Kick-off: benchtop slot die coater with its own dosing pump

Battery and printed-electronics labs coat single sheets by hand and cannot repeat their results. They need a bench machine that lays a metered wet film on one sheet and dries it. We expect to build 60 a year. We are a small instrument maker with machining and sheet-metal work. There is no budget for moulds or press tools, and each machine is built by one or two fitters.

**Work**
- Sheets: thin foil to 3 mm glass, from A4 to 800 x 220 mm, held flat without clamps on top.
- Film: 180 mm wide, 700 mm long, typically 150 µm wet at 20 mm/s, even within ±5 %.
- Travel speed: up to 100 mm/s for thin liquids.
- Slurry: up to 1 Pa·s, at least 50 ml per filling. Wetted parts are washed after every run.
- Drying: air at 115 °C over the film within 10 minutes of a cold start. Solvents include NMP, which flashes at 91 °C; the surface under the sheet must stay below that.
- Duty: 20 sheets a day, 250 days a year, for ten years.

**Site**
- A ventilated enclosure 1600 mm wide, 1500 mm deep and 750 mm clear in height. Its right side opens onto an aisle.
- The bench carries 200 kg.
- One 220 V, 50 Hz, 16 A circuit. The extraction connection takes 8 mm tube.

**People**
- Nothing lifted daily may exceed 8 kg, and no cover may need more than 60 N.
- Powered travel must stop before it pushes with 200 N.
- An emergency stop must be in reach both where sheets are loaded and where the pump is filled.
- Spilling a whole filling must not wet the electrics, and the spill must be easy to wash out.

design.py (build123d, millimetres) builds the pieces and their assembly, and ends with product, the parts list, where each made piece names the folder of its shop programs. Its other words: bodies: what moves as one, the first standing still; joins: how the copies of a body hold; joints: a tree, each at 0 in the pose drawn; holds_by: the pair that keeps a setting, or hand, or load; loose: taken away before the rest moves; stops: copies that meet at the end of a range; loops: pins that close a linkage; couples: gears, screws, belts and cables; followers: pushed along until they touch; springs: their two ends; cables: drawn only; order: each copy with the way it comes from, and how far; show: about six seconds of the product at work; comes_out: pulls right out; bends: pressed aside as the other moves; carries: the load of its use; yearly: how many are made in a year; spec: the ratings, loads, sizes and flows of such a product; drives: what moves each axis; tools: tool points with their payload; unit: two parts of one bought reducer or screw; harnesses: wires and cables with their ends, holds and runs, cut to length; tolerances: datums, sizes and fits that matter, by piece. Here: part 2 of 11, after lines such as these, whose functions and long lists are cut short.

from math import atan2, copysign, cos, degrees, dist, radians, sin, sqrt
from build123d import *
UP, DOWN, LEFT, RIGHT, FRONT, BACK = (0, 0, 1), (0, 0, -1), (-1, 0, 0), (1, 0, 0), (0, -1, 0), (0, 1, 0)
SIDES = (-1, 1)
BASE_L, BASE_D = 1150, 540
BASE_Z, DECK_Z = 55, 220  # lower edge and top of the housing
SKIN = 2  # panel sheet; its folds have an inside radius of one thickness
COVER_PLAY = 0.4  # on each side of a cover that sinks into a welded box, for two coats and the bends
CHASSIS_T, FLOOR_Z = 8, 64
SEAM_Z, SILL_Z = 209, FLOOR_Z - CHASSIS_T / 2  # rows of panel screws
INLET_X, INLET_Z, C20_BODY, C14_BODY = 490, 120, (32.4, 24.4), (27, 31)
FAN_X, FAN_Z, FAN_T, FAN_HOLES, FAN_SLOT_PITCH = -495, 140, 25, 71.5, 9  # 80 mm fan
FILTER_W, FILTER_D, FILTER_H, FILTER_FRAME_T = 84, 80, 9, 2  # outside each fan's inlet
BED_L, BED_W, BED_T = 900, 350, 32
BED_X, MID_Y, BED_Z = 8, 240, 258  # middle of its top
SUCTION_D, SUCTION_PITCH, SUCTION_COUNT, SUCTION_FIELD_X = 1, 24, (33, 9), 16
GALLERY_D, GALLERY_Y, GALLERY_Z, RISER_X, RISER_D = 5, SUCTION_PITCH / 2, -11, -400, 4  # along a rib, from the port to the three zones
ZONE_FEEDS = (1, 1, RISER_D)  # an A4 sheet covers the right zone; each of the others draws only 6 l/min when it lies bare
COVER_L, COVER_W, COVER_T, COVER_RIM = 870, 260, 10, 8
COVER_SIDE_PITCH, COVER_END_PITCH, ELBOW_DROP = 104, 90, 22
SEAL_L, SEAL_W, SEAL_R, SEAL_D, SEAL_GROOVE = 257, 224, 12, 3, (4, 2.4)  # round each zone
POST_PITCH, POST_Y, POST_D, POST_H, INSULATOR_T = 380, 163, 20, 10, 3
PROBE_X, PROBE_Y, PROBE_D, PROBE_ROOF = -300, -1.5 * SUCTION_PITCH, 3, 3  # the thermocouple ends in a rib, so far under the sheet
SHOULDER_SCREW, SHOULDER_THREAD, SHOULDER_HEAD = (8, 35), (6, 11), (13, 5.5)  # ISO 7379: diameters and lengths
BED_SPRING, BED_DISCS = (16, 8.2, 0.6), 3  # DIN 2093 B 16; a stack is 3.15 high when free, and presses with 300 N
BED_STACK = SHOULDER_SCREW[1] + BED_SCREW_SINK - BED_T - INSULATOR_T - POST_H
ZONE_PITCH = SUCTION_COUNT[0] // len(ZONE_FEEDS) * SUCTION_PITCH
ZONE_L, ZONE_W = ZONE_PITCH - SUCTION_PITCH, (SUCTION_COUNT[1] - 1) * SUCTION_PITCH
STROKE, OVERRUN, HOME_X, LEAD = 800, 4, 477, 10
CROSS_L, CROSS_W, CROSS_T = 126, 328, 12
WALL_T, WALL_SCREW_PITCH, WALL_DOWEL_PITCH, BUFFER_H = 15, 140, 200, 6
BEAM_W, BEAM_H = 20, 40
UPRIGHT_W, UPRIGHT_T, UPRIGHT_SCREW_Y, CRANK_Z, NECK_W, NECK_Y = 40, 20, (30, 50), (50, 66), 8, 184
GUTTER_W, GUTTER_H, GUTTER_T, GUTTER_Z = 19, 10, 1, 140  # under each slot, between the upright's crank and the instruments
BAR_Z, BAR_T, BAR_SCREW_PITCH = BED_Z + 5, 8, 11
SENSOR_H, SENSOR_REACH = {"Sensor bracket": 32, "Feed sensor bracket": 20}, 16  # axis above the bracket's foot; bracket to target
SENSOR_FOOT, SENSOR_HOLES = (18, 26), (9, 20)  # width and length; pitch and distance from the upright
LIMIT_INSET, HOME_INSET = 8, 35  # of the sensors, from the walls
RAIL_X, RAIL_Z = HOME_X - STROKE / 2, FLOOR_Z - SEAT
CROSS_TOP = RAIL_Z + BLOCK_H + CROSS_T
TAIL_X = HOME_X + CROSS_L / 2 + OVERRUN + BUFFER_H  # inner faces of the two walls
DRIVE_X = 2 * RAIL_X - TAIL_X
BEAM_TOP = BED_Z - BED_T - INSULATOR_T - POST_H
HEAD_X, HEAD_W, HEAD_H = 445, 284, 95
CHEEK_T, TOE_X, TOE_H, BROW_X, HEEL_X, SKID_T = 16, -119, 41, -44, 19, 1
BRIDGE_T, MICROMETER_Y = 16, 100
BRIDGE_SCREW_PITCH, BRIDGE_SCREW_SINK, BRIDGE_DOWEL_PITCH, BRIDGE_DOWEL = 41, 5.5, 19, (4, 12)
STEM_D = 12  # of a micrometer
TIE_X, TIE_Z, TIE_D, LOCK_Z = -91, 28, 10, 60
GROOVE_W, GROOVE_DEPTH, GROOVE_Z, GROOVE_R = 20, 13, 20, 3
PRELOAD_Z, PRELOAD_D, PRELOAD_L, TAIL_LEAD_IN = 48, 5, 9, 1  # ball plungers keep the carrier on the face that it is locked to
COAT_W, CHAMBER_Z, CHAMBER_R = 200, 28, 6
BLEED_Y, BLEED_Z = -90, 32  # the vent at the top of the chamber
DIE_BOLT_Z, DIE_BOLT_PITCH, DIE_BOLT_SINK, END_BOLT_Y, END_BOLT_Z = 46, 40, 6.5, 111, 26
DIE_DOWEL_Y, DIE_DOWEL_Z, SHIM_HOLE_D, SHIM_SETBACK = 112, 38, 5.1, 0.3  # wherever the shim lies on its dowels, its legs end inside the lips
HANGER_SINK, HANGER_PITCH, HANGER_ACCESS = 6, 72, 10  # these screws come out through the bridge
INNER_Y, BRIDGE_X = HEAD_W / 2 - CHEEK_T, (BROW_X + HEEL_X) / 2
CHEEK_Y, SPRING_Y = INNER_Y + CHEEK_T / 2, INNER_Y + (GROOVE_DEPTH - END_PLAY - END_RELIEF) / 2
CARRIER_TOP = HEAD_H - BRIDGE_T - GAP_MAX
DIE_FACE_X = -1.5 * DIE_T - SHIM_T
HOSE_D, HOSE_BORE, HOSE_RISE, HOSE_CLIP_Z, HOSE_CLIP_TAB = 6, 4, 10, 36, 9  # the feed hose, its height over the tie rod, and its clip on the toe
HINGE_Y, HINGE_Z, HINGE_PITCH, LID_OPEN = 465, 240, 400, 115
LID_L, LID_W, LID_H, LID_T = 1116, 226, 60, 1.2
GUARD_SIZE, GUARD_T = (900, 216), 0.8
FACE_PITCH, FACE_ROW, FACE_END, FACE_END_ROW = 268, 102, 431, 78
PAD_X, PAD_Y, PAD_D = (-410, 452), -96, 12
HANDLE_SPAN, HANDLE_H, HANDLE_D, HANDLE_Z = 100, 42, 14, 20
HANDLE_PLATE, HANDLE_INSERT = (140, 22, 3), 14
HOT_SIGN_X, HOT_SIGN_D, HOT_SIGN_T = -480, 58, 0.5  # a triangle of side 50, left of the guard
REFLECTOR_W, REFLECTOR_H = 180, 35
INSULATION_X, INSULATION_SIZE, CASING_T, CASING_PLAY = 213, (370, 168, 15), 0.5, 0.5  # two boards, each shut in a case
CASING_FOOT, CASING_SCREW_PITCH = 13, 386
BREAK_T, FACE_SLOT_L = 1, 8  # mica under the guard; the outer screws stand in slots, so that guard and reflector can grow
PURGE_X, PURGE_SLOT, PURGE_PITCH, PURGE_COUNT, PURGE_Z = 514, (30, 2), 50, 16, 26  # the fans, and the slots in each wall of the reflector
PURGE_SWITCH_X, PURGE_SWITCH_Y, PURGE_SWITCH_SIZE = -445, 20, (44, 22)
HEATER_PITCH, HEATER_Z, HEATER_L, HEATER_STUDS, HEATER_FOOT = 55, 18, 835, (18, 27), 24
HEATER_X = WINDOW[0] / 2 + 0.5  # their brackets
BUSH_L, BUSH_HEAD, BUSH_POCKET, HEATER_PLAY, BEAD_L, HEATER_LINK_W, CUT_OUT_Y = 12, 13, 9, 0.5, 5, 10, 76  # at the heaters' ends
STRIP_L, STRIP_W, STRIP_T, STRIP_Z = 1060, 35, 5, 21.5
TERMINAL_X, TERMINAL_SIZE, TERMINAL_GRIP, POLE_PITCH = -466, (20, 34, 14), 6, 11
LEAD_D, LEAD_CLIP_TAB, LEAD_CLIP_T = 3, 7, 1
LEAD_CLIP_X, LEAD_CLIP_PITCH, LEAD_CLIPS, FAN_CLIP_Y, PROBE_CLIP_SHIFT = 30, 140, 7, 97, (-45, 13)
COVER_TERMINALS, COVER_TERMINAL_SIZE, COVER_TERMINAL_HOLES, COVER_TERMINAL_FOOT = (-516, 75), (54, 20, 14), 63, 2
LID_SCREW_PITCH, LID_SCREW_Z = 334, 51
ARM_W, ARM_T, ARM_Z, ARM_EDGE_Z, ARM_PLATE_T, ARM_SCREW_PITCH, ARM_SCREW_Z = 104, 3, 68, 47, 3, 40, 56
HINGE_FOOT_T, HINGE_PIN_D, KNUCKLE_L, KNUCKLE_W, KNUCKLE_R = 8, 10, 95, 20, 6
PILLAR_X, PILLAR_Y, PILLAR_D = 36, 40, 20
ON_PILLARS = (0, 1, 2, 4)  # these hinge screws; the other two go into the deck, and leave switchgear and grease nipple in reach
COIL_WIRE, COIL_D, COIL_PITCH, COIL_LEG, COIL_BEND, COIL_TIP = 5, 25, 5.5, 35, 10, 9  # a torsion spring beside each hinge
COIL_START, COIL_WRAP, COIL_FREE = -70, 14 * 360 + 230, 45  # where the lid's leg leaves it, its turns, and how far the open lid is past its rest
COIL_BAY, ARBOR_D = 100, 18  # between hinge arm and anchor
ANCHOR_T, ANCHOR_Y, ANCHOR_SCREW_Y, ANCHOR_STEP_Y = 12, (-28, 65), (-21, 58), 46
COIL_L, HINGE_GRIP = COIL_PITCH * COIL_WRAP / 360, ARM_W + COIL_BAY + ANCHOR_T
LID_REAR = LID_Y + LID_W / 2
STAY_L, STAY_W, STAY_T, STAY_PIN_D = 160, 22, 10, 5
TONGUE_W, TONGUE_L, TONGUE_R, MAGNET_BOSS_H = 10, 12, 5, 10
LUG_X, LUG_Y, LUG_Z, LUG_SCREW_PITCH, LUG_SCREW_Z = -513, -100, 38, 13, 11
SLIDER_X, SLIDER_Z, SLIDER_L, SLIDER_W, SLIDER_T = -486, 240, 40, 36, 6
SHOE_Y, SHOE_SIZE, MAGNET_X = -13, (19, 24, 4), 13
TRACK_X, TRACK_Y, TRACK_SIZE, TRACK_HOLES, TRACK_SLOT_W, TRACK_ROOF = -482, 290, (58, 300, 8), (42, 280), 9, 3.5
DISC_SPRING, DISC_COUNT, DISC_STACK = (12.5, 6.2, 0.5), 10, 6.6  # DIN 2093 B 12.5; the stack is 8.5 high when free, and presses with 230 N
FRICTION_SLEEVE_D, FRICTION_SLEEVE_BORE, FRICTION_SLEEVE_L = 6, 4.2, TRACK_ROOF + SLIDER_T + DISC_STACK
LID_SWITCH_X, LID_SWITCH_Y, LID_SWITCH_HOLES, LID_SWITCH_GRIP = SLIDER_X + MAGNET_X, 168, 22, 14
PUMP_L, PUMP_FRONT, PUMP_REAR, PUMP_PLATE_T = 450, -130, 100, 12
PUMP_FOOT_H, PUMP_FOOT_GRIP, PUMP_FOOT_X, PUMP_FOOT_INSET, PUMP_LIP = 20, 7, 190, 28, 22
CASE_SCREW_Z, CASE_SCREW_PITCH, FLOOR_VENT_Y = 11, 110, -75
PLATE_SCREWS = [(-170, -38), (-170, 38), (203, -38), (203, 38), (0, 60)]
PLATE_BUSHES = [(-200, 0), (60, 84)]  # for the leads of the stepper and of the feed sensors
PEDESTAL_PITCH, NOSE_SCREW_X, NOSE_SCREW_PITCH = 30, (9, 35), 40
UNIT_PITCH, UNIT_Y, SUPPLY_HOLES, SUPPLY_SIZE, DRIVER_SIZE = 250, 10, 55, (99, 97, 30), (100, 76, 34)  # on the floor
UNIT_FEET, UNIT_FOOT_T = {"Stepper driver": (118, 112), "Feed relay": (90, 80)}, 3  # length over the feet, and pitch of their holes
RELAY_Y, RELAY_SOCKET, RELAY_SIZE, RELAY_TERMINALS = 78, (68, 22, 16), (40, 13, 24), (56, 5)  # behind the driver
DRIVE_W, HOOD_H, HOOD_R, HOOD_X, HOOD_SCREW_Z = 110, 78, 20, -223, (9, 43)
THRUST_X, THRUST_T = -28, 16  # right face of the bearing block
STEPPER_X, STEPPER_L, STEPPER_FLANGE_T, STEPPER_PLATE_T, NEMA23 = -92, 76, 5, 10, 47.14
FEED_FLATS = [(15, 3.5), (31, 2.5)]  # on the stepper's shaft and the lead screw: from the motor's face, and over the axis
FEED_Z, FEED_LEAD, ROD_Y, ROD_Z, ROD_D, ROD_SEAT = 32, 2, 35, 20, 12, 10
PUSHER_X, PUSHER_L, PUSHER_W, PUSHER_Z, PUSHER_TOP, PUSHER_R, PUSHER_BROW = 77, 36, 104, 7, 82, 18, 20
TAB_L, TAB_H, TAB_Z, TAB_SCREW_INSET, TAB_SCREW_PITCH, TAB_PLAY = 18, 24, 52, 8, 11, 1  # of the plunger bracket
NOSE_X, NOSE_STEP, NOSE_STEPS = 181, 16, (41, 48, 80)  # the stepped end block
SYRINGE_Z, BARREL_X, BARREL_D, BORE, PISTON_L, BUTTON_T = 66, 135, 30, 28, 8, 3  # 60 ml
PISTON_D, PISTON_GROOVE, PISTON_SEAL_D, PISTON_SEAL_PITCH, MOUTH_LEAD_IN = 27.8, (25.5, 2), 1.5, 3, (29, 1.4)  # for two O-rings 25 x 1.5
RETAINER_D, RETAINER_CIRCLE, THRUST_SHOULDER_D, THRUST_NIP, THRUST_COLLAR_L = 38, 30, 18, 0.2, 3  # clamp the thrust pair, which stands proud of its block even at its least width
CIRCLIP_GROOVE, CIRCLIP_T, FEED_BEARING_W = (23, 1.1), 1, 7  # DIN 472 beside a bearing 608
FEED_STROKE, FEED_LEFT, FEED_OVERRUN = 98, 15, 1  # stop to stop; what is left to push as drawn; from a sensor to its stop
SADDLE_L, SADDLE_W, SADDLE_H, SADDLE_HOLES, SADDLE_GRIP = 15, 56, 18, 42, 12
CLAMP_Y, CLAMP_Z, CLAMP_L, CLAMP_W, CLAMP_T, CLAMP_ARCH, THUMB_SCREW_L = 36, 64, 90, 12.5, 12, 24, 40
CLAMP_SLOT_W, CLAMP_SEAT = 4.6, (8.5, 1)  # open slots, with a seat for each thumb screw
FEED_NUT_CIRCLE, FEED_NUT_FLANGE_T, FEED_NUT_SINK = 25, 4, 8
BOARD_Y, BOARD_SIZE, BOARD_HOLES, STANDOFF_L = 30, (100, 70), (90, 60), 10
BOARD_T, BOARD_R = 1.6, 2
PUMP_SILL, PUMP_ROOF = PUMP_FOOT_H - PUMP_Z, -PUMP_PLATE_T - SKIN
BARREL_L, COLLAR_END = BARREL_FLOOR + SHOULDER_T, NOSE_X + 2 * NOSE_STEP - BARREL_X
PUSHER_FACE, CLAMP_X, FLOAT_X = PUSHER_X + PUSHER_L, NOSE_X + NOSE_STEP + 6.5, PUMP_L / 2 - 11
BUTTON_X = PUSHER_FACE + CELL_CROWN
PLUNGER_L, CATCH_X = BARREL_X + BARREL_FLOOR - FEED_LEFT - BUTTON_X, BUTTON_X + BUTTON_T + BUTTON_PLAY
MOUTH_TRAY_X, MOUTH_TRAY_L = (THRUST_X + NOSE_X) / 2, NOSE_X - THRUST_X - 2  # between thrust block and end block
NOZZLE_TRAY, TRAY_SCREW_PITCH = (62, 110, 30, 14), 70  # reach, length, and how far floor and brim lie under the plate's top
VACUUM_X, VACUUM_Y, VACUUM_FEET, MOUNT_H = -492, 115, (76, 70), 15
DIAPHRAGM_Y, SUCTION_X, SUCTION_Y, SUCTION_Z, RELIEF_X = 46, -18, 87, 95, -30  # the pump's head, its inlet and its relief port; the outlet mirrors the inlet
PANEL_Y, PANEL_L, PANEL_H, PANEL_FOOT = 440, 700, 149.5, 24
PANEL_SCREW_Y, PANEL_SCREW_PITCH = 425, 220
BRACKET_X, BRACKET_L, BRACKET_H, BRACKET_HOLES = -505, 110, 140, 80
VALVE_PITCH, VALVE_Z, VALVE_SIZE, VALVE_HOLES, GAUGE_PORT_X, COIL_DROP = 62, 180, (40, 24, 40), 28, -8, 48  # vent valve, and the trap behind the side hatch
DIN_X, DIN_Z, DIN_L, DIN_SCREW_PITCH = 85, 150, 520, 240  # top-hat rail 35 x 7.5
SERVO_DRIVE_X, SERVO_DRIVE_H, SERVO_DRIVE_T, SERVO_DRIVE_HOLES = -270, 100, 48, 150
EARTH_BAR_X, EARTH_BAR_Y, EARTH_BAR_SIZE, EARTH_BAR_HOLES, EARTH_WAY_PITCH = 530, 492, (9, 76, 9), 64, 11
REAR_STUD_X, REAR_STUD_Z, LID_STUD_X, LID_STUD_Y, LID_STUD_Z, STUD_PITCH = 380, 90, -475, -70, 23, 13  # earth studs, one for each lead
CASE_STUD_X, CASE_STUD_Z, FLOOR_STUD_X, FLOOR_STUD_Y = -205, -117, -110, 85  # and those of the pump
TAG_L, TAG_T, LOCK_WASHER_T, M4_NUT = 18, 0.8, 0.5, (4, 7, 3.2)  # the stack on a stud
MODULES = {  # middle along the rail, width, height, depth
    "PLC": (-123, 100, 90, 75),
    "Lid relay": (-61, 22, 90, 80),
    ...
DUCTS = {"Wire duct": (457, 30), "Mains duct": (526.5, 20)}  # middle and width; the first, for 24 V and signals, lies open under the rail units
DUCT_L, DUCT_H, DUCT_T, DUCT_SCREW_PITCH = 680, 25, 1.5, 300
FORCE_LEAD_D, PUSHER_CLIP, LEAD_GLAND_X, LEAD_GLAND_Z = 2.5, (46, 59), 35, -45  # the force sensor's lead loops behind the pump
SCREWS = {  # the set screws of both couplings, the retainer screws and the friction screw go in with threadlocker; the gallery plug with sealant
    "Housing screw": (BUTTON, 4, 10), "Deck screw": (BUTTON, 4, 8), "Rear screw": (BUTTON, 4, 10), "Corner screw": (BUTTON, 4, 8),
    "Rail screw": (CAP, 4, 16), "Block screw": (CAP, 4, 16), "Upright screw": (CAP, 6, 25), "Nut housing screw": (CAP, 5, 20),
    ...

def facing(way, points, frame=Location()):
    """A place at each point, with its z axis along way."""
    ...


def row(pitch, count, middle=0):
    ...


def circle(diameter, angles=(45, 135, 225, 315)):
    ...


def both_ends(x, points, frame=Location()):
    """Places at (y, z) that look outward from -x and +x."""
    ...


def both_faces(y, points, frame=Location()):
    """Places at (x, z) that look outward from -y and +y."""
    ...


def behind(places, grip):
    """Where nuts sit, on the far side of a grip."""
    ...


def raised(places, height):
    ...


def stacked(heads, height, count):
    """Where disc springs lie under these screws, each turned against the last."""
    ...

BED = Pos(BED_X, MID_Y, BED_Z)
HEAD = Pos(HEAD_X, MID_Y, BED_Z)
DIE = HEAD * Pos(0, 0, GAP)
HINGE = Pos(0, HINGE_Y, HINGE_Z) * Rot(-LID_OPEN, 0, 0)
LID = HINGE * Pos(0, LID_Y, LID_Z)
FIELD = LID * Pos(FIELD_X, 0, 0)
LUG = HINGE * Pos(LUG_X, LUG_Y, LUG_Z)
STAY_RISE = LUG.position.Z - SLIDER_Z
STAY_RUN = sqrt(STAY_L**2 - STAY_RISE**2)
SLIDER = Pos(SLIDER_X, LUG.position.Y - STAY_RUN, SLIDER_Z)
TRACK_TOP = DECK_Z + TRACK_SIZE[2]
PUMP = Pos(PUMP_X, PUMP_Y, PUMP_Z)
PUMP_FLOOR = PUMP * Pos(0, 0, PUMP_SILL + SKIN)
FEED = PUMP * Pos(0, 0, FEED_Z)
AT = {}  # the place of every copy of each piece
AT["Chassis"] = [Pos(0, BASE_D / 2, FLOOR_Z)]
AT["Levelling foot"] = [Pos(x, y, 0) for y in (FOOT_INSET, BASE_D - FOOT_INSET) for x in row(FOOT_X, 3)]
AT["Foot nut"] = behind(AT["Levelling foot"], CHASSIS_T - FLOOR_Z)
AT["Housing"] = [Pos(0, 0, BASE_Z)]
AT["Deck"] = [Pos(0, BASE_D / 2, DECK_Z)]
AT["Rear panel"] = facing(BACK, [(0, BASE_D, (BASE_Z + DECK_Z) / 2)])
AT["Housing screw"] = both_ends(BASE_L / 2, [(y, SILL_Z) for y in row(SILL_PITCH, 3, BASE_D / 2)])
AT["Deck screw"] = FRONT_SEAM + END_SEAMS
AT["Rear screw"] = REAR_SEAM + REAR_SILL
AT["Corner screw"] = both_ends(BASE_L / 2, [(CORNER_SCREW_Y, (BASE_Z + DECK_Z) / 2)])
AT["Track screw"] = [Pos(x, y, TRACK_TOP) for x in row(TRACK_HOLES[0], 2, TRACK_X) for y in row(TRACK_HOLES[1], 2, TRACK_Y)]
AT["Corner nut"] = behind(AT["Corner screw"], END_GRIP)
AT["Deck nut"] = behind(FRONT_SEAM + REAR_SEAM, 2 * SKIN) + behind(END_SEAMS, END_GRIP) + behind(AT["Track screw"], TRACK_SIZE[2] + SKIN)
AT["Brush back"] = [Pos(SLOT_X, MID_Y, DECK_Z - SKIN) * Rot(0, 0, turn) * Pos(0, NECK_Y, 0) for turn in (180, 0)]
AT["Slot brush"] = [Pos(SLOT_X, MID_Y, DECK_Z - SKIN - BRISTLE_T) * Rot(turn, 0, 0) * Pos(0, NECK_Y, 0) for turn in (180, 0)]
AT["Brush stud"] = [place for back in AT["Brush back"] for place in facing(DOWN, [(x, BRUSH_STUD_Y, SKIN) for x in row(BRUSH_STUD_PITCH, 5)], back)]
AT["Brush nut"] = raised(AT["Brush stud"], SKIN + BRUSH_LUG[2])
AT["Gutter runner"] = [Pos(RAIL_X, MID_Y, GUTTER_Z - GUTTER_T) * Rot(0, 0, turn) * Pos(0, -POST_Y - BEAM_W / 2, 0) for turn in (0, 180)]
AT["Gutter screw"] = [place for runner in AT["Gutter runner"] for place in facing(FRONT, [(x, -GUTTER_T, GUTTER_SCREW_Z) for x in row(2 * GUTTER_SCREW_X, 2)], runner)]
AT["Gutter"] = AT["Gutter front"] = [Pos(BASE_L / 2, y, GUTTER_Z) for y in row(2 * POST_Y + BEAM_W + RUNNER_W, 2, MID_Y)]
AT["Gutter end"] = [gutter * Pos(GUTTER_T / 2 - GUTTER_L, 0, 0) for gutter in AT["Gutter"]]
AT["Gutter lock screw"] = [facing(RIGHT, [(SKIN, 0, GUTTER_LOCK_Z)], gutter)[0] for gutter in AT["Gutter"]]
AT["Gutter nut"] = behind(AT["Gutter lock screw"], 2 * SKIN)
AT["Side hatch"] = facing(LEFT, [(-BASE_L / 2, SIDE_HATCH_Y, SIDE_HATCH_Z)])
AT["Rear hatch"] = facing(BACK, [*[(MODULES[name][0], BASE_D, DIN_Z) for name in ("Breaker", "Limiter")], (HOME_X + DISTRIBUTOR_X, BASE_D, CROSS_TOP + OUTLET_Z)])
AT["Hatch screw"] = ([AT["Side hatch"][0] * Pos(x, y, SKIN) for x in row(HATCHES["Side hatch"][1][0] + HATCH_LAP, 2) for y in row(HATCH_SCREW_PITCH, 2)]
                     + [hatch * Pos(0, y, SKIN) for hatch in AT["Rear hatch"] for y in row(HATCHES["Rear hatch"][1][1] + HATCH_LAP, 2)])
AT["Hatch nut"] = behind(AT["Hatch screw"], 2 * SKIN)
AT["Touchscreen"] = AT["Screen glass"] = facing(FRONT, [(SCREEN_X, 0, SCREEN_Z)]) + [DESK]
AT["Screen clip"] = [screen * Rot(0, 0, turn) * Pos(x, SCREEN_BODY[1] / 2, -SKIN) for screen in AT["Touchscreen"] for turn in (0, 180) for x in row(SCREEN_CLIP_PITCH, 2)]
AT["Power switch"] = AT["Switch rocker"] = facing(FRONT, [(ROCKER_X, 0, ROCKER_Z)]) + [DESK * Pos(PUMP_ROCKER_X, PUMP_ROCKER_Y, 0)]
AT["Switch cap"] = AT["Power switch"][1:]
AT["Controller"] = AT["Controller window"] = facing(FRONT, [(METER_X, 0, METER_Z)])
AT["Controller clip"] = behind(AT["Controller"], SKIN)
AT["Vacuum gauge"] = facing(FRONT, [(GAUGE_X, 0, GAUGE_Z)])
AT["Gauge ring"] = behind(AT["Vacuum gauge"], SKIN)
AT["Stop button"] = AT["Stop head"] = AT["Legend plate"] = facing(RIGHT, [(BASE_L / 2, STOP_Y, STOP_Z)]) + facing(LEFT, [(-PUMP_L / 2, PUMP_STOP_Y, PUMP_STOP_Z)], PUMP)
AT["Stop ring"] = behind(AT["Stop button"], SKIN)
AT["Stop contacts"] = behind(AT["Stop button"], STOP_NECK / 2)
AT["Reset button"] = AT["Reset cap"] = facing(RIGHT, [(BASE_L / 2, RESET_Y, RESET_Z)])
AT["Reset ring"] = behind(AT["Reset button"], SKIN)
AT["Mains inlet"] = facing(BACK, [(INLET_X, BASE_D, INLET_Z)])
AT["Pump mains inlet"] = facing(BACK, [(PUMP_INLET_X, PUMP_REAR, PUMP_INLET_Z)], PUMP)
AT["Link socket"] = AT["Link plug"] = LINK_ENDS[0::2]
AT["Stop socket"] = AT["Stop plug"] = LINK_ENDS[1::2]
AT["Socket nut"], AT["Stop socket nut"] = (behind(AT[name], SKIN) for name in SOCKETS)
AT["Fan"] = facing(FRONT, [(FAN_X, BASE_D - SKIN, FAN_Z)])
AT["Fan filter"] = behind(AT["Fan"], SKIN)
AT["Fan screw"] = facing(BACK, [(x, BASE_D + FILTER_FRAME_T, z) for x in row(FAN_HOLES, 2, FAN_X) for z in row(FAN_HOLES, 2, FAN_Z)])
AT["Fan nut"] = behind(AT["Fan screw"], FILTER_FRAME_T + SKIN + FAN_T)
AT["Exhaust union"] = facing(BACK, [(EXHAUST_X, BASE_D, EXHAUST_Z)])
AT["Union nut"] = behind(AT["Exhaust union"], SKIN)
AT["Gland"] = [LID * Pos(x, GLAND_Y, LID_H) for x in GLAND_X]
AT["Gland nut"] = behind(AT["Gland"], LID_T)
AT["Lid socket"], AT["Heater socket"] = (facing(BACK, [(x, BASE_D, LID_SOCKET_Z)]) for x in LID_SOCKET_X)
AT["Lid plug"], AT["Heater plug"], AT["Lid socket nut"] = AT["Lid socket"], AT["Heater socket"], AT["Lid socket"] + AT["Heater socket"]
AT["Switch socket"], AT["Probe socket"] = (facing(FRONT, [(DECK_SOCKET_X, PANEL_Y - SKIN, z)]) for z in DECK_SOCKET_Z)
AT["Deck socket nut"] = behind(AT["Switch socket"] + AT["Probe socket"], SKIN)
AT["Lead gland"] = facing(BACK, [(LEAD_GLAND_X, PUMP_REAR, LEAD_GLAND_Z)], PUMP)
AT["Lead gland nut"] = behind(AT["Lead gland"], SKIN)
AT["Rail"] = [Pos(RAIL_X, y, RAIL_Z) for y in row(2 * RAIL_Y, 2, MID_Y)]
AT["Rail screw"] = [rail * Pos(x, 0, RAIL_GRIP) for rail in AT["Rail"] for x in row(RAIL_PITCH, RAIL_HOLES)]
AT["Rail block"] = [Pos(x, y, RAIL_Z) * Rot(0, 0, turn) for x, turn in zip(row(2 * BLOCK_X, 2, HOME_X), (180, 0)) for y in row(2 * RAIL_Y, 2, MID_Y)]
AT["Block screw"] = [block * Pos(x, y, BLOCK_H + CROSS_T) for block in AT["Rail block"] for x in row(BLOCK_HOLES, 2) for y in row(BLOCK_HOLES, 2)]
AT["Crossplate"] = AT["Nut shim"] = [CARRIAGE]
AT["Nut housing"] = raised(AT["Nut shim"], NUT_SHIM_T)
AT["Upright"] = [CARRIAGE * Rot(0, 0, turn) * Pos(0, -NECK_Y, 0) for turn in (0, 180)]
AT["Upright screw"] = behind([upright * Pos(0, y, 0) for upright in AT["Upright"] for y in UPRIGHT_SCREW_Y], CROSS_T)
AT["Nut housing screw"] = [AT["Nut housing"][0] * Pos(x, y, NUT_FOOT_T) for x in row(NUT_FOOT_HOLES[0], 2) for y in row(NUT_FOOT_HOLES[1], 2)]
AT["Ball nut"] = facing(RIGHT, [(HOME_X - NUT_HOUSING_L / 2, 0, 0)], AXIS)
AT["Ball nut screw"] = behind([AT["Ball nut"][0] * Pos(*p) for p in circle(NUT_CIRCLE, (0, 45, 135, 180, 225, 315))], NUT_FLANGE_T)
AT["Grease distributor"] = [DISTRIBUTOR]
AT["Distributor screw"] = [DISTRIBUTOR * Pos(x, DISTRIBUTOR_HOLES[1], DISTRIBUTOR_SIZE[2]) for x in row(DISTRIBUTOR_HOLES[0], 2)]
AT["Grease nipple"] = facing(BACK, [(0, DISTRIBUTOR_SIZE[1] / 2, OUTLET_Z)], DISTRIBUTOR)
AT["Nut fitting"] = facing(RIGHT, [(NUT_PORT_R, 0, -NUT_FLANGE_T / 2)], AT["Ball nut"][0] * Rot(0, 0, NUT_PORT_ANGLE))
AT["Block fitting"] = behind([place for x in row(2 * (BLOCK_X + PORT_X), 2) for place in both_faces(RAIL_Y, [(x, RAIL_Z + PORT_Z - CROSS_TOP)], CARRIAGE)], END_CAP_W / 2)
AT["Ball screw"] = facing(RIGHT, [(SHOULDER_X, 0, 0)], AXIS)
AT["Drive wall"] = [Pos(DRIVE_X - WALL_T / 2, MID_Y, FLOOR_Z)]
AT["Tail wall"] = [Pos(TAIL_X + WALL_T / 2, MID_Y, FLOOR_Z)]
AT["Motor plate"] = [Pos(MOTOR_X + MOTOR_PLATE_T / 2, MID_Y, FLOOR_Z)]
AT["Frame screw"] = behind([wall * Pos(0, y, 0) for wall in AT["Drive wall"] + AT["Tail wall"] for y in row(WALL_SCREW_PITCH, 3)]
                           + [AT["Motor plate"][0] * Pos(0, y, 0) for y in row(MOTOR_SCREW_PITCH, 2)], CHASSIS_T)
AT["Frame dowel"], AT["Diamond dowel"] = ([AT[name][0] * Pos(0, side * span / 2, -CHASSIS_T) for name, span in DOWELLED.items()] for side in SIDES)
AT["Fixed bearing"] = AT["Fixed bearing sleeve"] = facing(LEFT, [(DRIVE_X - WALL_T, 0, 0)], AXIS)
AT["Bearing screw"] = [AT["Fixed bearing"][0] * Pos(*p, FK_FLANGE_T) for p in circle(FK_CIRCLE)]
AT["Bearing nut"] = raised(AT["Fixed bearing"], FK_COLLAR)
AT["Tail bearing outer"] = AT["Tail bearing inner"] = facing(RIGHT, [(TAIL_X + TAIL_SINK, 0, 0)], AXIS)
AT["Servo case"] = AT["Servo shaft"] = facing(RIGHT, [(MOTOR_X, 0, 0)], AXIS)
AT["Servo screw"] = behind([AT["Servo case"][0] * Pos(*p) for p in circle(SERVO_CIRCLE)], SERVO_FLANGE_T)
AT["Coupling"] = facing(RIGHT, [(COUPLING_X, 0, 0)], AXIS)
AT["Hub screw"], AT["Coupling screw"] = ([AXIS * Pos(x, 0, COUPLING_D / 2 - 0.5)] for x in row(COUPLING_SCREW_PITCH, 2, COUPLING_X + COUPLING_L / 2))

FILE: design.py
AT["Buffer"] = facing(RIGHT, [(DRIVE_X, MID_Y, CROSS_TOP - CROSS_T / 2)]) + facing(LEFT, [(TAIL_X, MID_Y, CROSS_TOP - CROSS_T / 2)])
AT["Beam"] = [Pos(RAIL_X, y, BEAM_TOP) for y in row(2 * POST_Y, 2, MID_Y)]
AT["Beam screw"] = [beam * Pos(x, 0, -BEAM_H / 2) for beam in AT["Beam"] for x in row(TAIL_X - DRIVE_X + WALL_T, 2)]
AT["Push bar"] = [Pos(HOME_X, MID_Y, BAR_Z)]
AT["Bar screw"] = [AT["Push bar"][0] * Pos(x, y, BAR_T) for x in row(BAR_SCREW_PITCH, 2) for y in row(2 * NECK_Y, 2)]
AT["Drive pin"], AT["Diamond drive pin"] = ([AT["Push bar"][0] * Pos(0, y, 0)] for y in row(2 * CHEEK_Y, 2))
AT["Sensor bracket"] = [Pos(x, MID_Y + CROSS_W / 2 + SENSOR_REACH, FLOOR_Z) for x in (DRIVE_X + LIMIT_INSET, TAIL_X - HOME_INSET, TAIL_X - LIMIT_INSET)]
AT["Feed sensor bracket"] = [PUMP * Pos(x, PUSHER_W / 2 + SENSOR_REACH, 0) for x in (PUSHER_X + FEED_LEFT - FEED_STROKE + FEED_OVERRUN, PUSHER_FACE + FEED_LEFT - FEED_OVERRUN)]
AT["Sensor screw"] = [bracket * Pos(x, SENSOR_HOLES[1], SKIN) for name in SENSOR_H for bracket in AT[name] for x in row(SENSOR_HOLES[0], 2)]
AT["Sensor"] = [bracket * facing(FRONT, [(0, 0, height)])[0] for name, height in SENSOR_H.items() for bracket in AT[name]]
AT["Sensor nut"] = [place for sensor in AT["Sensor"] for place in (sensor, *behind([sensor], SKIN))]

# Bed
AT["Vacuum bed"] = [BED]
AT["Channel cover"] = [BED * Pos(0, 0, -BED_T)]
ZONE_X = row(ZONE_PITCH, len(ZONE_FEEDS), SUCTION_FIELD_X)
HEADER_X = [x - ZONE_L / 2 for x in ZONE_X]
AT["Bed seal"] = [BED * Pos(x, 0, COVER_T - BED_T) for x in ZONE_X]
AT["Port seal"] = [BED * Pos(RISER_X, GALLERY_Y, COVER_T - BED_T + SEAL_GROOVE[1] / 2)]
AT["Gallery plug"] = facing(LEFT, [(-BED_L / 2, GALLERY_Y, GALLERY_Z)], BED)
AT["Cover screw"] = facing(DOWN, [(x, y, -BED_T) for x in row(COVER_SIDE_PITCH, 9) for y in row(COVER_W - 2 * COVER_RIM, 2)]
                           + [(x, y, -BED_T) for x in row(COVER_L - 2 * COVER_RIM, 2) for y in row(COVER_END_PITCH, 2)], BED)
AT["Bed elbow"] = facing(DOWN, [(RISER_X, GALLERY_Y, -BED_T)], BED)
AT["Bed post"] = [Pos(x, y, BEAM_TOP) for x in row(POST_PITCH, 3, BED_X) for y in row(2 * POST_Y, 2, MID_Y)]
AT["Insulator"] = raised(AT["Bed post"], POST_H)
AT["Bed screw"] = raised(AT["Bed post"], SHOULDER_SCREW[1])
AT["Bed spring"] = stacked(AT["Bed screw"], BED_STACK, BED_DISCS)
AT["Thermocouple"] = facing(DOWN, [(PROBE_X, PROBE_Y, -BED_T)], BED)
AT["Deck seal"], AT["Elbow seal"] = ([Pos(place.position.X, place.position.Y, DECK_Z) for place in places] for places in (AT["Bed post"] + AT["Thermocouple"], AT["Bed elbow"]))

# Vacuum and controls
AT["Vacuum pump"] = [Pos(VACUUM_X, VACUUM_Y, FLOOR_Z + MOUNT_H)]
AT["Relief valve"] = facing(LEFT, [(RELIEF_X, DIAPHRAGM_Y, SUCTION_Z)], AT["Vacuum pump"][0])
AT["Rubber mount"] = [Pos(x, y, FLOOR_Z) for x in row(VACUUM_FEET[0], 2, VACUUM_X) for y in row(VACUUM_FEET[1], 2, VACUUM_Y)]
AT["Mount washer"] = raised(AT["Rubber mount"], MOUNT_H + 3)
AT["Mount screw"] = raised(AT["Mount washer"], LOCK_WASHER_T)
AT["Control plate"] = [Pos(0, PANEL_Y, FLOOR_Z)]
AT["Vacuum bracket"] = [Pos(BRACKET_X, PANEL_Y, FLOOR_Z)]
AT["Panel screw"] = [Pos(x, PANEL_SCREW_Y, FLOOR_Z + SKIN) for x in row(PANEL_SCREW_PITCH, 4) + row(BRACKET_HOLES, 2, BRACKET_X)]
AT["Filter trap"], AT["Vent valve"] = (facing(BACK, [(x, PANEL_Y, VALVE_Z)]) for x in row(VALVE_PITCH, 2, BRACKET_X))
AT["Valve screw"] = behind([unit * Pos(x, 0, 0) for unit in AT["Filter trap"] + AT["Vent valve"] for x in row(VALVE_HOLES, 2)], SKIN)
AT["Top-hat rail"] = facing(BACK, [(DIN_X, PANEL_Y, DIN_Z)])
AT["Servo drive"] = facing(BACK, [(SERVO_DRIVE_X, PANEL_Y, DIN_Z)])
AT.update({name: [Pos(0, y, FLOOR_Z)] for name, (y, _) in DUCTS.items()})
AT["Duct cover"] = raised(AT["Mains duct"], DUCT_H)
AT["Duct screw"] = [AT[name][0] * Pos(x, 0, DUCT_T) for name in DUCTS for x in row(DUCT_SCREW_PITCH, 3)]
GEAR_HOLES = [[AT[name][0] * Pos(x, 0, 0) for x in xs] for name, xs in (("Top-hat rail", row(DIN_SCREW_PITCH, 3)), ("Servo drive", row(SERVO_DRIVE_HOLES, 2)))]
AT["Top-hat screw"], AT["Gear screw"] = (raised(holes, foot) for holes, foot in zip(GEAR_HOLES, (1, 3)))
AT["Gear nut"] = behind(sum(GEAR_HOLES, []), SKIN)
AT.update({name: facing(BACK, [(sizes[0], PANEL_Y, DIN_Z)]) for name, sizes in MODULES.items()})
AT["Deck grommet"] = facing(DOWN, [(LID_SWITCH_X, LID_SWITCH_Y, DECK_Z - SKIN)])
AT["Cable bush"], AT["Sealed bush"] = ([PUMP * Pos(x, y, 0)] for x, y in PLATE_BUSHES)
AT["Earth bar"] = [Pos(EARTH_BAR_X, EARTH_BAR_Y, FLOOR_Z)]
AT["Earth screw"] = [AT["Earth bar"][0] * Pos(0, y, EARTH_BAR_SIZE[2]) for y in row(EARTH_BAR_HOLES, 2)]
EARTHED = [  # the sheet of each stud, its place there, and the sheet's thickness
    ("Housing", facing(LEFT, [(BASE_L / 2 - SKIN, EARTH_BAR_Y, INLET_Z)])[0] * Rot(0, 0, -90), SKIN),
    ("Deck", *facing(FRONT, [(REAR_STUD_X, BASE_D - 2 * SKIN, SEAM_Z)]), SKIN),
    ("Rear panel", *facing(FRONT, [(REAR_STUD_X, BASE_D - SKIN, REAR_STUD_Z)]), SKIN),
    *[("Lid pan", face * Rot(0, 0, 180), LID_T) for face in facing(BACK, [(LID_STUD_X, LID_T - LID_W / 2, z) for z in row(STUD_PITCH, 3, LID_STUD_Z)], LID)],
    ("Lid cover", LID * Pos(LID_STUD_X, LID_STUD_Y, LID_H - LID_T) * Rot(0, 180, 0), LID_T),
    *[("Pump case", face, SKIN) for face in facing(FRONT, [(CASE_STUD_X, PUMP_REAR - SKIN, z) for z in row(STUD_PITCH, 3, CASE_STUD_Z)], PUMP)],
    ("Pump floor", PUMP_FLOOR * Pos(FLOOR_STUD_X, FLOOR_STUD_Y, 0) * Rot(0, 0, 180), SKIN),
]
AT["Earth stud"] = [face * Pos(0, 0, -t) for _, face, t in EARTHED]
AT["Toothed washer"] = [face for _, face, _ in EARTHED]
AT["Earth tag"] = raised(AT["Toothed washer"], LOCK_WASHER_T)
AT["Earth nut"] = raised(AT["Earth tag"], TAG_T)

# Head
AT["Front cheek"], AT["Rear cheek"] = ([HEAD * Pos(0, side * INNER_Y, 0)] for side in SIDES)
AT["Skid"] = [HEAD * Pos(0, y, 0) for y in row(2 * CHEEK_Y, 2)]
AT["Bridge"] = [HEAD * Pos(0, 0, HEAD_H)]
AT["Bridge screw"] = both_faces(HEAD_W / 2 - BRIDGE_SCREW_SINK, [(x, -BRIDGE_T / 2) for x in row(BRIDGE_SCREW_PITCH, 2, BRIDGE_X)], AT["Bridge"][0])
AT["Bridge dowel"] = both_faces(INNER_Y - BRIDGE_DOWEL[1] / 2, [(x, -BRIDGE_T / 2) for x in row(BRIDGE_DOWEL_PITCH, 2, BRIDGE_X)], AT["Bridge"][0])
AT["Tie rod"] = facing(BACK, [(TIE_X, 0, TIE_Z)], HEAD)
AT["Tie screw"] = both_faces(HEAD_W / 2, [(TIE_X, TIE_Z)], HEAD)
AT["Hose clip"] = [facing(LEFT, [(TOE_X, -CHEEK_Y, HOSE_CLIP_Z)], HEAD)[0] * Rot(0, 0, 180)]
AT["Hose clip screw"] = [AT["Hose clip"][0] * Pos(0, HOSE_CLIP_TAB, LEAD_CLIP_T)]
AT["Micrometer"] = AT["Micrometer spindle"] = AT["Micrometer window"] = [HEAD * Pos(0, y, HEAD_H) for y in row(2 * MICROMETER_Y, 2)]
AT["Stem screw"] = facing(RIGHT, [(STEM_D / 2 + SCREWS["Stem screw"][2], y, HEAD_H - BRIDGE_T / 2) for y in row(2 * MICROMETER_Y, 2)], HEAD)
AT["Lock screw"] = facing(RIGHT, [(GROOVE_W / 2 + SCREWS["Lock screw"][2], y, LOCK_Z) for y in row(2 * SPRING_Y, 2)], HEAD)
AT["Ball plunger"] = facing(RIGHT, [(GROOVE_W / 2, y, PRELOAD_Z) for y in row(2 * SPRING_Y, 2)], HEAD)
AT["Die spring"] = [HEAD * Pos(0, y, GROOVE_Z) for y in row(2 * SPRING_Y, 2)]
AT["Die carrier"] = AT["Die body"] = AT["Die shim"] = AT["Die inlet half"] = [DIE]
AT["Die bolt"] = facing(LEFT, [(DIE_FACE_X + DIE_BOLT_SINK, y, z) for ys, z in ((row(DIE_BOLT_PITCH, 6), DIE_BOLT_Z), (row(2 * END_BOLT_Y, 2), END_BOLT_Z)) for y in ys], DIE)
AT["Die dowel"] = facing(LEFT, [(-1, y, DIE_DOWEL_Z) for y in row(2 * DIE_DOWEL_Y, 2)], DIE)
AT["Hanger screw"] = [DIE * Pos(0, y, CARRIER_TOP - HANGER_SINK) for y in row(HANGER_PITCH, 3)]
AT["Vent washer"] = facing(LEFT, [(DIE_FACE_X, BLEED_Y, BLEED_Z)], DIE)
AT["Vent screw"] = raised(AT["Vent washer"], 1)
AT["Hose fitting"] = facing(LEFT, [(DIE_FACE_X, 0, CHAMBER_Z)], DIE)

# Lid, hinges and stay
AT["Hinge block"] = [Pos(x, HINGE_Y, DECK_Z) for x in row(HINGE_PITCH, 3)]

AT["Hinge bush"] = [place for block in AT["Hinge block"] for place in both_ends(KNUCKLE_L / 2, [(0, HINGE_Z - DECK_Z)], block)]
AT["Hinge screw"] = [block * Pos(x, PILLAR_Y, HINGE_FOOT_T) for block in AT["Hinge block"] for x in row(2 * PILLAR_X, 2)]
AT["Hinge pillar"] = raised([AT["Hinge screw"][k] for k in ON_PILLARS], FLOOR_Z - DECK_Z - HINGE_FOOT_T)
AT["Hinge nut"] = behind([screw for k, screw in enumerate(AT["Hinge screw"]) if k not in ON_PILLARS], HINGE_FOOT_T + SKIN)
AT["Pillar screw"] = behind(AT["Hinge pillar"], CHASSIS_T)
AT["Hinge arm"] = AT["Arm plate"] = [HINGE * Pos(x, 0, 0) for x in row(HINGE_PITCH, 3)]
AT["Hinge pin"] = facing(LEFT, [(x - ARM_W / 2 - 0.3, HINGE_Y, HINGE_Z) for x in row(HINGE_PITCH, 3)])
AT["Hinge clip"] = AT["Hinge pin"] + behind(AT["Hinge pin"], HINGE_GRIP + 0.6)
AT["Lid spring"] = facing(RIGHT, [(x + (ARM_W + COIL_BAY - COIL_L) / 2, HINGE_Y, HINGE_Z) for x in row(HINGE_PITCH, 3)])
AT["Spring arbor"] = raised(AT["Lid spring"], (COIL_L - COIL_BAY + 1) / 2)
AT["Spring anchor"] = [block * Pos((ARM_W + ANCHOR_T) / 2 + COIL_BAY, 0, 0) for block in AT["Hinge block"]]
AT["Anchor screw"] = [anchor * Pos(0, y, HINGE_FOOT_T) for anchor in AT["Spring anchor"] for y in ANCHOR_SCREW_Y]
AT["Deck nut"] += behind(AT["Anchor screw"], HINGE_FOOT_T + SKIN)
COIL_TIPS = [Rot(0, 0, COIL_START) * Pos(COIL_D / 2, COIL_LEG, 0), Rot(0, 0, COIL_START - COIL_WRAP) * Pos(COIL_D / 2, -COIL_LEG, COIL_L)]  # in the arm, and in the anchor
AT["Arm screw"] = [place for arm in AT["Hinge arm"] for place in facing(BACK, [(x, LID_REAR + ARM_PLATE_T, ARM_SCREW_Z) for x in row(ARM_SCREW_PITCH, 3)], arm)]
AT["Hinge strip"] = [LID * Pos(0, LID_W / 2 - LID_T, STRIP_Z)]
AT["Terminal block"] = facing(FRONT, [(TERMINAL_X, -STRIP_T, 0)], AT["Hinge strip"][0])
AT["Terminal screw"] = [AT["Terminal block"][0] * Pos(0, y, TERMINAL_GRIP) for y in row(POLE_PITCH, 2)]
LEAD_CLIP_ROW = row(LEAD_CLIP_PITCH, LEAD_CLIPS, LEAD_CLIP_X)
AT["Lead clip"] = facing(FRONT, [(x, -STRIP_T, 0) for x in LEAD_CLIP_ROW], AT["Hinge strip"][0])
AT["Lead clip"] += [clip * Pos(*PROBE_CLIP_SHIFT) * Rot(0, 0, 180) for clip in AT["Lead clip"][3::-1]]
AT["Clip screw"] = [clip * Pos(0, LEAD_CLIP_TAB, LEAD_CLIP_T) for clip in AT["Lead clip"]]
AT["Cover clip"] = facing(DOWN, [(x, FAN_CLIP_Y, LID_H - LID_T) for x in LEAD_CLIP_ROW], LID)
AT["Cover terminals"] = facing(DOWN, [(*COVER_TERMINALS, LID_H - LID_T)], LID)
ON_COVER = ([(clip * Pos(0, LEAD_CLIP_TAB, 0), LEAD_CLIP_T) for clip in AT["Cover clip"]]
            + [(AT["Cover terminals"][0] * Pos(x, 0, 0), COVER_TERMINAL_FOOT) for x in row(COVER_TERMINAL_HOLES, 2)])
AT["Cover stud"] = [face * Pos(0, 0, -LID_T) for face, _ in ON_COVER]
AT["Cover nut"] = [face * Pos(0, 0, grip) for face, grip in ON_COVER]
AT["Lid pan"] = [LID]
AT["Lid end"] = [LID * Pos(x, 0, 0) for x in row(LID_L - LID_T, 2)]
AT["Lid cover"] = [LID * Pos(0, 0, LID_H)]
AT["Lid screw"] = both_faces(LID_W / 2, [(x, LID_SCREW_Z) for x in row(LID_SCREW_PITCH, 4)], LID)
AT["Lid nut"] = behind(AT["Lid screw"], 2 * LID_T + COVER_PLAY)
AT["Purge fan"] = facing(DOWN, [(x, 0, LID_H - LID_T) for x in row(2 * PURGE_X, 2)], LID)
AT["Fan filter"] += behind(AT["Purge fan"], LID_T)
AT["Purge screw"] = behind([fan * Pos(x, y, 0) for fan in AT["Purge fan"] for x in row(FAN_HOLES, 2) for y in row(FAN_HOLES, 2)], LID_T + FILTER_FRAME_T)
AT["Purge nut"] = behind(AT["Purge screw"], FILTER_FRAME_T + LID_T + FAN_T)
AT["Purge switch"] = facing(DOWN, [(PURGE_SWITCH_X, PURGE_SWITCH_Y, LID_H - LID_T)], LID)
AT["Heat break"] = [FIELD * Pos(0, 0, LID_T)]
AT["Guard"] = raised(AT["Heat break"], BREAK_T)
AT["Reflector"] = raised(AT["Guard"], GUARD_T)
AT["Insulation"] = AT["Insulation case"] = [AT["Reflector"][0] * Pos(x, 0, REFLECTOR_H) for x in row(2 * INSULATION_X, 2)]
AT["Casing screw"] = [case * Pos(x, y, CASING_T) for case in AT["Insulation case"] for x in row(CASING_SCREW_PITCH, 2) for y in row(HEATER_PITCH, 2)]
AT["Casing nut"] = behind(AT["Casing screw"], CASING_T + GUARD_T)
AT["Air probe"] = [AT["Reflector"][0] * Pos(0, HEATER_PITCH / 2, REFLECTOR_H)]
AT["Heater bracket"] = [AT["Reflector"][0] * Rot(0, 0, turn) * Pos(HEATER_X, 0, 0) for turn in (180, 0)]
REFLECTOR_SCREWS = facing(DOWN, [(x, y, 0) for x in row(FACE_PITCH, 4) for y in row(2 * FACE_ROW, 2)], FIELD)
HEATER_SCREWS = facing(DOWN, [(x, y, 0) for x in row(2 * FACE_END, 2) for y in row(2 * FACE_END_ROW, 2)], FIELD)
AT["Face screw"] = REFLECTOR_SCREWS + HEATER_SCREWS
AT["Face nut"] = behind(REFLECTOR_SCREWS, LID_T + BREAK_T + 2 * GUARD_T) + behind(HEATER_SCREWS, 2 * LID_T + BREAK_T + GUARD_T)
FERRULES, AT["Ceramic bush"] = (facing(LEFT, [(0, y, HEATER_Z) for y in row(HEATER_PITCH, 3)], bracket) for bracket in AT["Heater bracket"])
AT["Bush nut"] = behind(FERRULES + AT["Ceramic bush"], LID_T)
AT["Heater"] = raised(FERRULES, -BUSH_POCKET)
AT["Ceramic bead"] = behind(FERRULES, BUSH_L)
AT["Terminal nut"] = raised(AT["Ceramic bead"], BEAD_L) + behind(AT["Ceramic bush"], BUSH_L + HEATER_PLAY)
AT["Heater link"] = raised(AT["Terminal nut"][1::3], M4_NUT[2])
FED = (0, 5)  # the studs of the rear heater take the two leads
AT["Ring terminal"] = [AT["Terminal nut"][k] * Pos(0, 0, M4_NUT[2] + GUARD_T) * Rot(0, 0, -90) for k in FED]
AT["Terminal lock nut"] = [nut * Pos(0, 0, M4_NUT[2] + GUARD_T + TAG_T * (k in FED)) for k, nut in enumerate(AT["Terminal nut"])]
HEATER_EARTH = facing(LEFT, [(-HEATER_X - LID_T, -HEATER_PITCH / 2, HEATER_Z)], AT["Reflector"][0])[0] * Rot(0, 0, 90)
AT["Heater earth stud"], AT["Heater earth washer"] = raised([HEATER_EARTH], -LID_T), [HEATER_EARTH]
AT["Ring terminal"] += raised([HEATER_EARTH], LOCK_WASHER_T)
AT["Heater earth nut"] = [AT["Ring terminal"][-1] * Pos(0, 0, TAG_T + k * M4_NUT[2]) for k in range(2)]
AT["Cut-out"] = facing(RIGHT, [(LID_T, CUT_OUT_Y, HEATER_Z)], AT["Heater bracket"][1])
AT["Probe nut"] = behind(AT["Purge switch"] + AT["Cut-out"], LID_T) + behind(AT["Air probe"], GUARD_T)
AT["Lid pad"] = facing(DOWN, [(x, PAD_Y, 0) for x in PAD_X], LID)
AT["Pad screw"] = behind(AT["Lid pad"], LID_T + BREAK_T + GUARD_T)
AT["Handle"] = facing(FRONT, [(0, -LID_W / 2, HANDLE_Z)], LID)
AT["Handle plate"] = behind(AT["Handle"], LID_T)
AT["Hot sign"] = facing(DOWN, [(HOT_SIGN_X, 0, 0)], LID)
AT["Handle screw"] = [AT["Handle plate"][0] * Pos(x, 0, HANDLE_PLATE[2]) for x in row(HANDLE_SPAN, 2)]
AT["Stay lug"] = [LUG]
AT["Lug screw"] = facing(FRONT, [(x, LID_W / 2 - LID_T - STRIP_T, LUG_SCREW_Z) for x in row(LUG_SCREW_PITCH, 2, LUG_X)], LID)
AT["Stay link"] = [SLIDER * Rot(degrees(atan2(STAY_RISE, STAY_RUN)), 0, 0)]
AT["Stay pin"] = facing(LEFT, [end.position - Vector(STAY_W / 2 + 0.3, 0, 0) for end in (LUG, SLIDER)])
AT["Stay clip"] = AT["Stay pin"] + behind(AT["Stay pin"], STAY_W + 0.6)
AT["Stay track"] = [Pos(TRACK_X, TRACK_Y, DECK_Z)]
AT["Stay slider"] = [SLIDER * Pos(0, 0, TRACK_TOP - SLIDER_Z)]
AT["Stay shoe"] = AT["Friction sleeve"] = [AT["Stay slider"][0] * Pos(0, SHOE_Y, -TRACK_ROOF)]
AT["Friction screw"] = raised(AT["Friction sleeve"], FRICTION_SLEEVE_L)
AT["Disc spring"] = stacked(AT["Friction screw"], DISC_STACK, DISC_COUNT)
AT["Magnet"] = facing(BACK, [(MAGNET_X, -SLIDER_L / 2, MAGNET_BOSS_H / 2)], AT["Stay slider"][0])
AT["Lid switch"] = [Pos(LID_SWITCH_X, LID_SWITCH_Y, TRACK_TOP)]
AT["Switch screw"] = [AT["Lid switch"][0] * Pos(0, y, LID_SWITCH_GRIP) for y in row(LID_SWITCH_HOLES, 2)]

# Syringe pump
AT["Pump case"] = AT["Pump plate"] = [PUMP]
AT["Pump left side"], AT["Pump side"] = ([PUMP * Pos(x, 0, 0)] for x in row(PUMP_L - SKIN, 2))
AT["Pump floor"] = [PUMP_FLOOR]
AT["Pump foot"] = facing(DOWN, [(x, y, PUMP_SILL) for x in row(2 * PUMP_FOOT_X, 2) for y in (PUMP_FRONT + PUMP_FOOT_INSET, PUMP_REAR - PUMP_FOOT_INSET)], PUMP)
AT["Foot screw"] = raised(AT["Pump foot"], PUMP_FOOT_GRIP)
AT["Floor nut"] = behind(AT["Pump foot"], SKIN)
AT["Case screw"] = both_ends(PUMP_L / 2, [(y, PUMP_SILL + CASE_SCREW_Z) for y in row(CASE_SCREW_PITCH, 2, (PUMP_FRONT + PUMP_REAR) / 2)], PUMP)
AT["Case nut"] = behind(AT["Case screw"], 2 * SKIN + COVER_PLAY)
AT["Plate screw"] = facing(DOWN, [(x, y, PUMP_ROOF) for x, y in PLATE_SCREWS], PUMP)
AT["Pump supply"], AT["Stepper driver"] = ([PUMP_FLOOR * Pos(x, UNIT_Y, 0)] for x in row(UNIT_PITCH, 2))
AT["Feed relay"] = [PUMP_FLOOR * Pos(UNIT_PITCH / 2, RELAY_Y, 0)]
AT["Unit screw"] = behind([AT["Pump supply"][0] * Pos(x, 0, 0) for x in row(SUPPLY_HOLES, 2)], SKIN)
AT["Unit stud"] = [AT[name][0] * Pos(x, 0, -SKIN) for name, (_, holes) in UNIT_FEET.items() for x in row(holes, 2)]
AT["Unit nut"] = raised(AT["Unit stud"], SKIN + UNIT_FOOT_T)
AT["Pump board"] = [PUMP_FLOOR * Pos(0, BOARD_Y, STANDOFF_L - SKIN)]
AT["Board screw"] = [AT["Pump board"][0] * Pos(x, y, BOARD_T) for x in row(BOARD_HOLES[0], 2) for y in row(BOARD_HOLES[1], 2)]
AT["Standoff"] = raised(AT["Board screw"], -STANDOFF_L - BOARD_T)
AT["Thrust block"] = [PUMP * Pos(THRUST_X - THRUST_T / 2, 0, 0)]

AT["Stepper plate"] = [PUMP * Pos(STEPPER_X + STEPPER_PLATE_T / 2, 0, 0)]
AT["End block"] = [PUMP * Pos(NOSE_X, 0, 0)]
AT["Pedestal screw"] = behind([block * Pos(0, y, 0) for block in AT["Thrust block"] + AT["Stepper plate"] for y in row(PEDESTAL_PITCH, 2)]
                              + [AT["End block"][0] * Pos(x, y, 0) for x in NOSE_SCREW_X for y in row(NOSE_SCREW_PITCH, 2)], PUMP_PLATE_T)
AT["Motor hood"] = AT["Hood end"] = [PUMP * Pos(HOOD_X, 0, 0)]
AT["Hood screw"] = both_faces(DRIVE_W / 2, [(0, z) for z in HOOD_SCREW_Z], AT["Thrust block"][0])
AT["Guide rod"] = facing(RIGHT, [(THRUST_X - ROD_SEAT, y, ROD_Z) for y in row(2 * ROD_Y, 2)], PUMP)
AT["Guide bush"] = behind(both_ends(PUSHER_L / 2, [(y, ROD_Z) for y in row(2 * ROD_Y, 2)], PUMP * Pos(PUSHER_X + PUSHER_L / 2, 0, 0)), 0)
AT["Pusher"] = [PUMP * Pos(PUSHER_X, 0, 0)]
AT["Pusher clip"] = [facing(LEFT, [(0, *PUSHER_CLIP)], AT["Pusher"][0])[0] * Rot(0, 0, 180)]
AT["Pusher clip screw"] = [AT["Pusher clip"][0] * Pos(0, LEAD_CLIP_TAB, LEAD_CLIP_T)]
AT["Lead screw"] = facing(RIGHT, [(THRUST_X, 0, 0)], FEED)
AT["Lead nut"] = facing(LEFT, [(PUSHER_X + FEED_NUT_SINK, 0, 0)], FEED)
AT["Feed nut screw"] = [AT["Lead nut"][0] * Pos(*p, FEED_NUT_FLANGE_T) for p in circle(FEED_NUT_CIRCLE)]
AT["Bearing retainer"] = facing(RIGHT, [(THRUST_X + THRUST_NIP, 0, 0)], FEED)
AT["Retainer screw"] = [AT["Bearing retainer"][0] * Pos(*p, SKIN) for p in circle(RETAINER_CIRCLE)]
AT["Thrust bearing outer"] = AT["Thrust bearing inner"] = [AT["Bearing retainer"][0] * Pos(0, 0, -k * FEED_BEARING_W) for k in (2, 1)]
AT["Feed bearing outer"] = AT["Feed bearing inner"] = facing(RIGHT, [(FLOAT_X, 0, 0)], FEED)
AT["Circlip"] = raised(AT["Feed bearing outer"], FEED_BEARING_W + 0.5)  # this bearing floats
AT["Stop sleeve"] = raised(AT["Guide rod"][1:], ROD_SEAT)
AT["Thrust collar"] = behind(AT["Thrust bearing inner"][:1], 0)
AT["Thrust nut"] = raised(AT["Thrust collar"], THRUST_COLLAR_L)
AT["Stepper case"] = AT["Stepper shaft"] = facing(RIGHT, [(STEPPER_X, 0, 0)], FEED)
AT["Stepper screw"] = facing(LEFT, [(STEPPER_X - STEPPER_FLANGE_T, y, z) for y in row(NEMA23, 2) for z in row(NEMA23, 2)], FEED)
AT["Feed coupling"] = facing(RIGHT, [(STEPPER_X + STEPPER_PLATE_T, 0, 0)], FEED)
AT["Feed grub"] = [FEED * Pos(STEPPER_X + x, 0, flat + SCREWS["Feed grub"][2]) for x, flat in FEED_FLATS]
AT["Plunger bracket"] = [PUMP * Pos(CATCH_X, 0, SYRINGE_Z)]
AT["Bracket screw"] = both_faces(PUSHER_W / 2 + SKIN, [(PUSHER_FACE - TAB_SCREW_INSET, z) for z in row(TAB_SCREW_PITCH, 2, TAB_Z)], PUMP)
AT["Barrel"] = facing(RIGHT, [(BARREL_X, 0, SYRINGE_Z)], PUMP)
AT["Plunger"] = AT["Force sensor"] = facing(RIGHT, [(BUTTON_X, 0, SYRINGE_Z)], PUMP)
PISTON_SEAL_Z = row(PISTON_SEAL_PITCH, 2, PLUNGER_L - PISTON_L / 2)
AT["Piston seal"] = [AT["Plunger"][0] * Pos(0, 0, z) for z in PISTON_SEAL_Z]
AT["Nozzle fitting"] = raised(AT["Barrel"], BARREL_L)
AT["Saddle"] = [PUMP * Pos(NOSE_X + NOSE_STEP / 2, 0, NOSE_STEPS[0])]
AT["Saddle screw"] = [AT["Saddle"][0] * Pos(0, y, SADDLE_GRIP) for y in row(SADDLE_HOLES, 2)]
AT["Barrel clamp"] = [PUMP * Pos(CLAMP_X, 0, SYRINGE_Z)]
AT["Clamp spring"] = [PUMP * Pos(CLAMP_X, y, NOSE_STEPS[1]) for y in row(2 * CLAMP_Y, 2)]
AT["Thumb screw"] = [PUMP * Pos(CLAMP_X, y, CLAMP_Z + CLAMP_T - CLAMP_SEAT[1]) for y in row(2 * CLAMP_Y, 2)]
AT["Mouth tray"] = [PUMP * Pos(MOUTH_TRAY_X, 0, 0)]
AT["Mouth tray end"] = [AT["Mouth tray"][0] * Pos(x, 0, 0) for x in row(MOUTH_TRAY_L - GUTTER_T, 2)]
AT["Mouth tray front"] = [AT["Mouth tray"][0] * Pos(0, -DRIVE_W / 2, 0)]
AT["Nozzle tray"] = [PUMP * Pos(PUMP_L / 2, 0, 0)]
AT["Nozzle tray end"] = [AT["Nozzle tray"][0] * Pos(0, y, 0) for y in row(NOZZLE_TRAY[1] - GUTTER_T, 2)]
AT["Tray screw"] = (facing(FRONT, [(0, -GUTTER_T, -PUMP_PLATE_T / 2)], AT["Mouth tray front"][0])
                    + facing(RIGHT, [(GUTTER_T, y, -PUMP_PLATE_T / 2) for y in row(TRAY_SCREW_PITCH, 2)], AT["Nozzle tray"][0]))
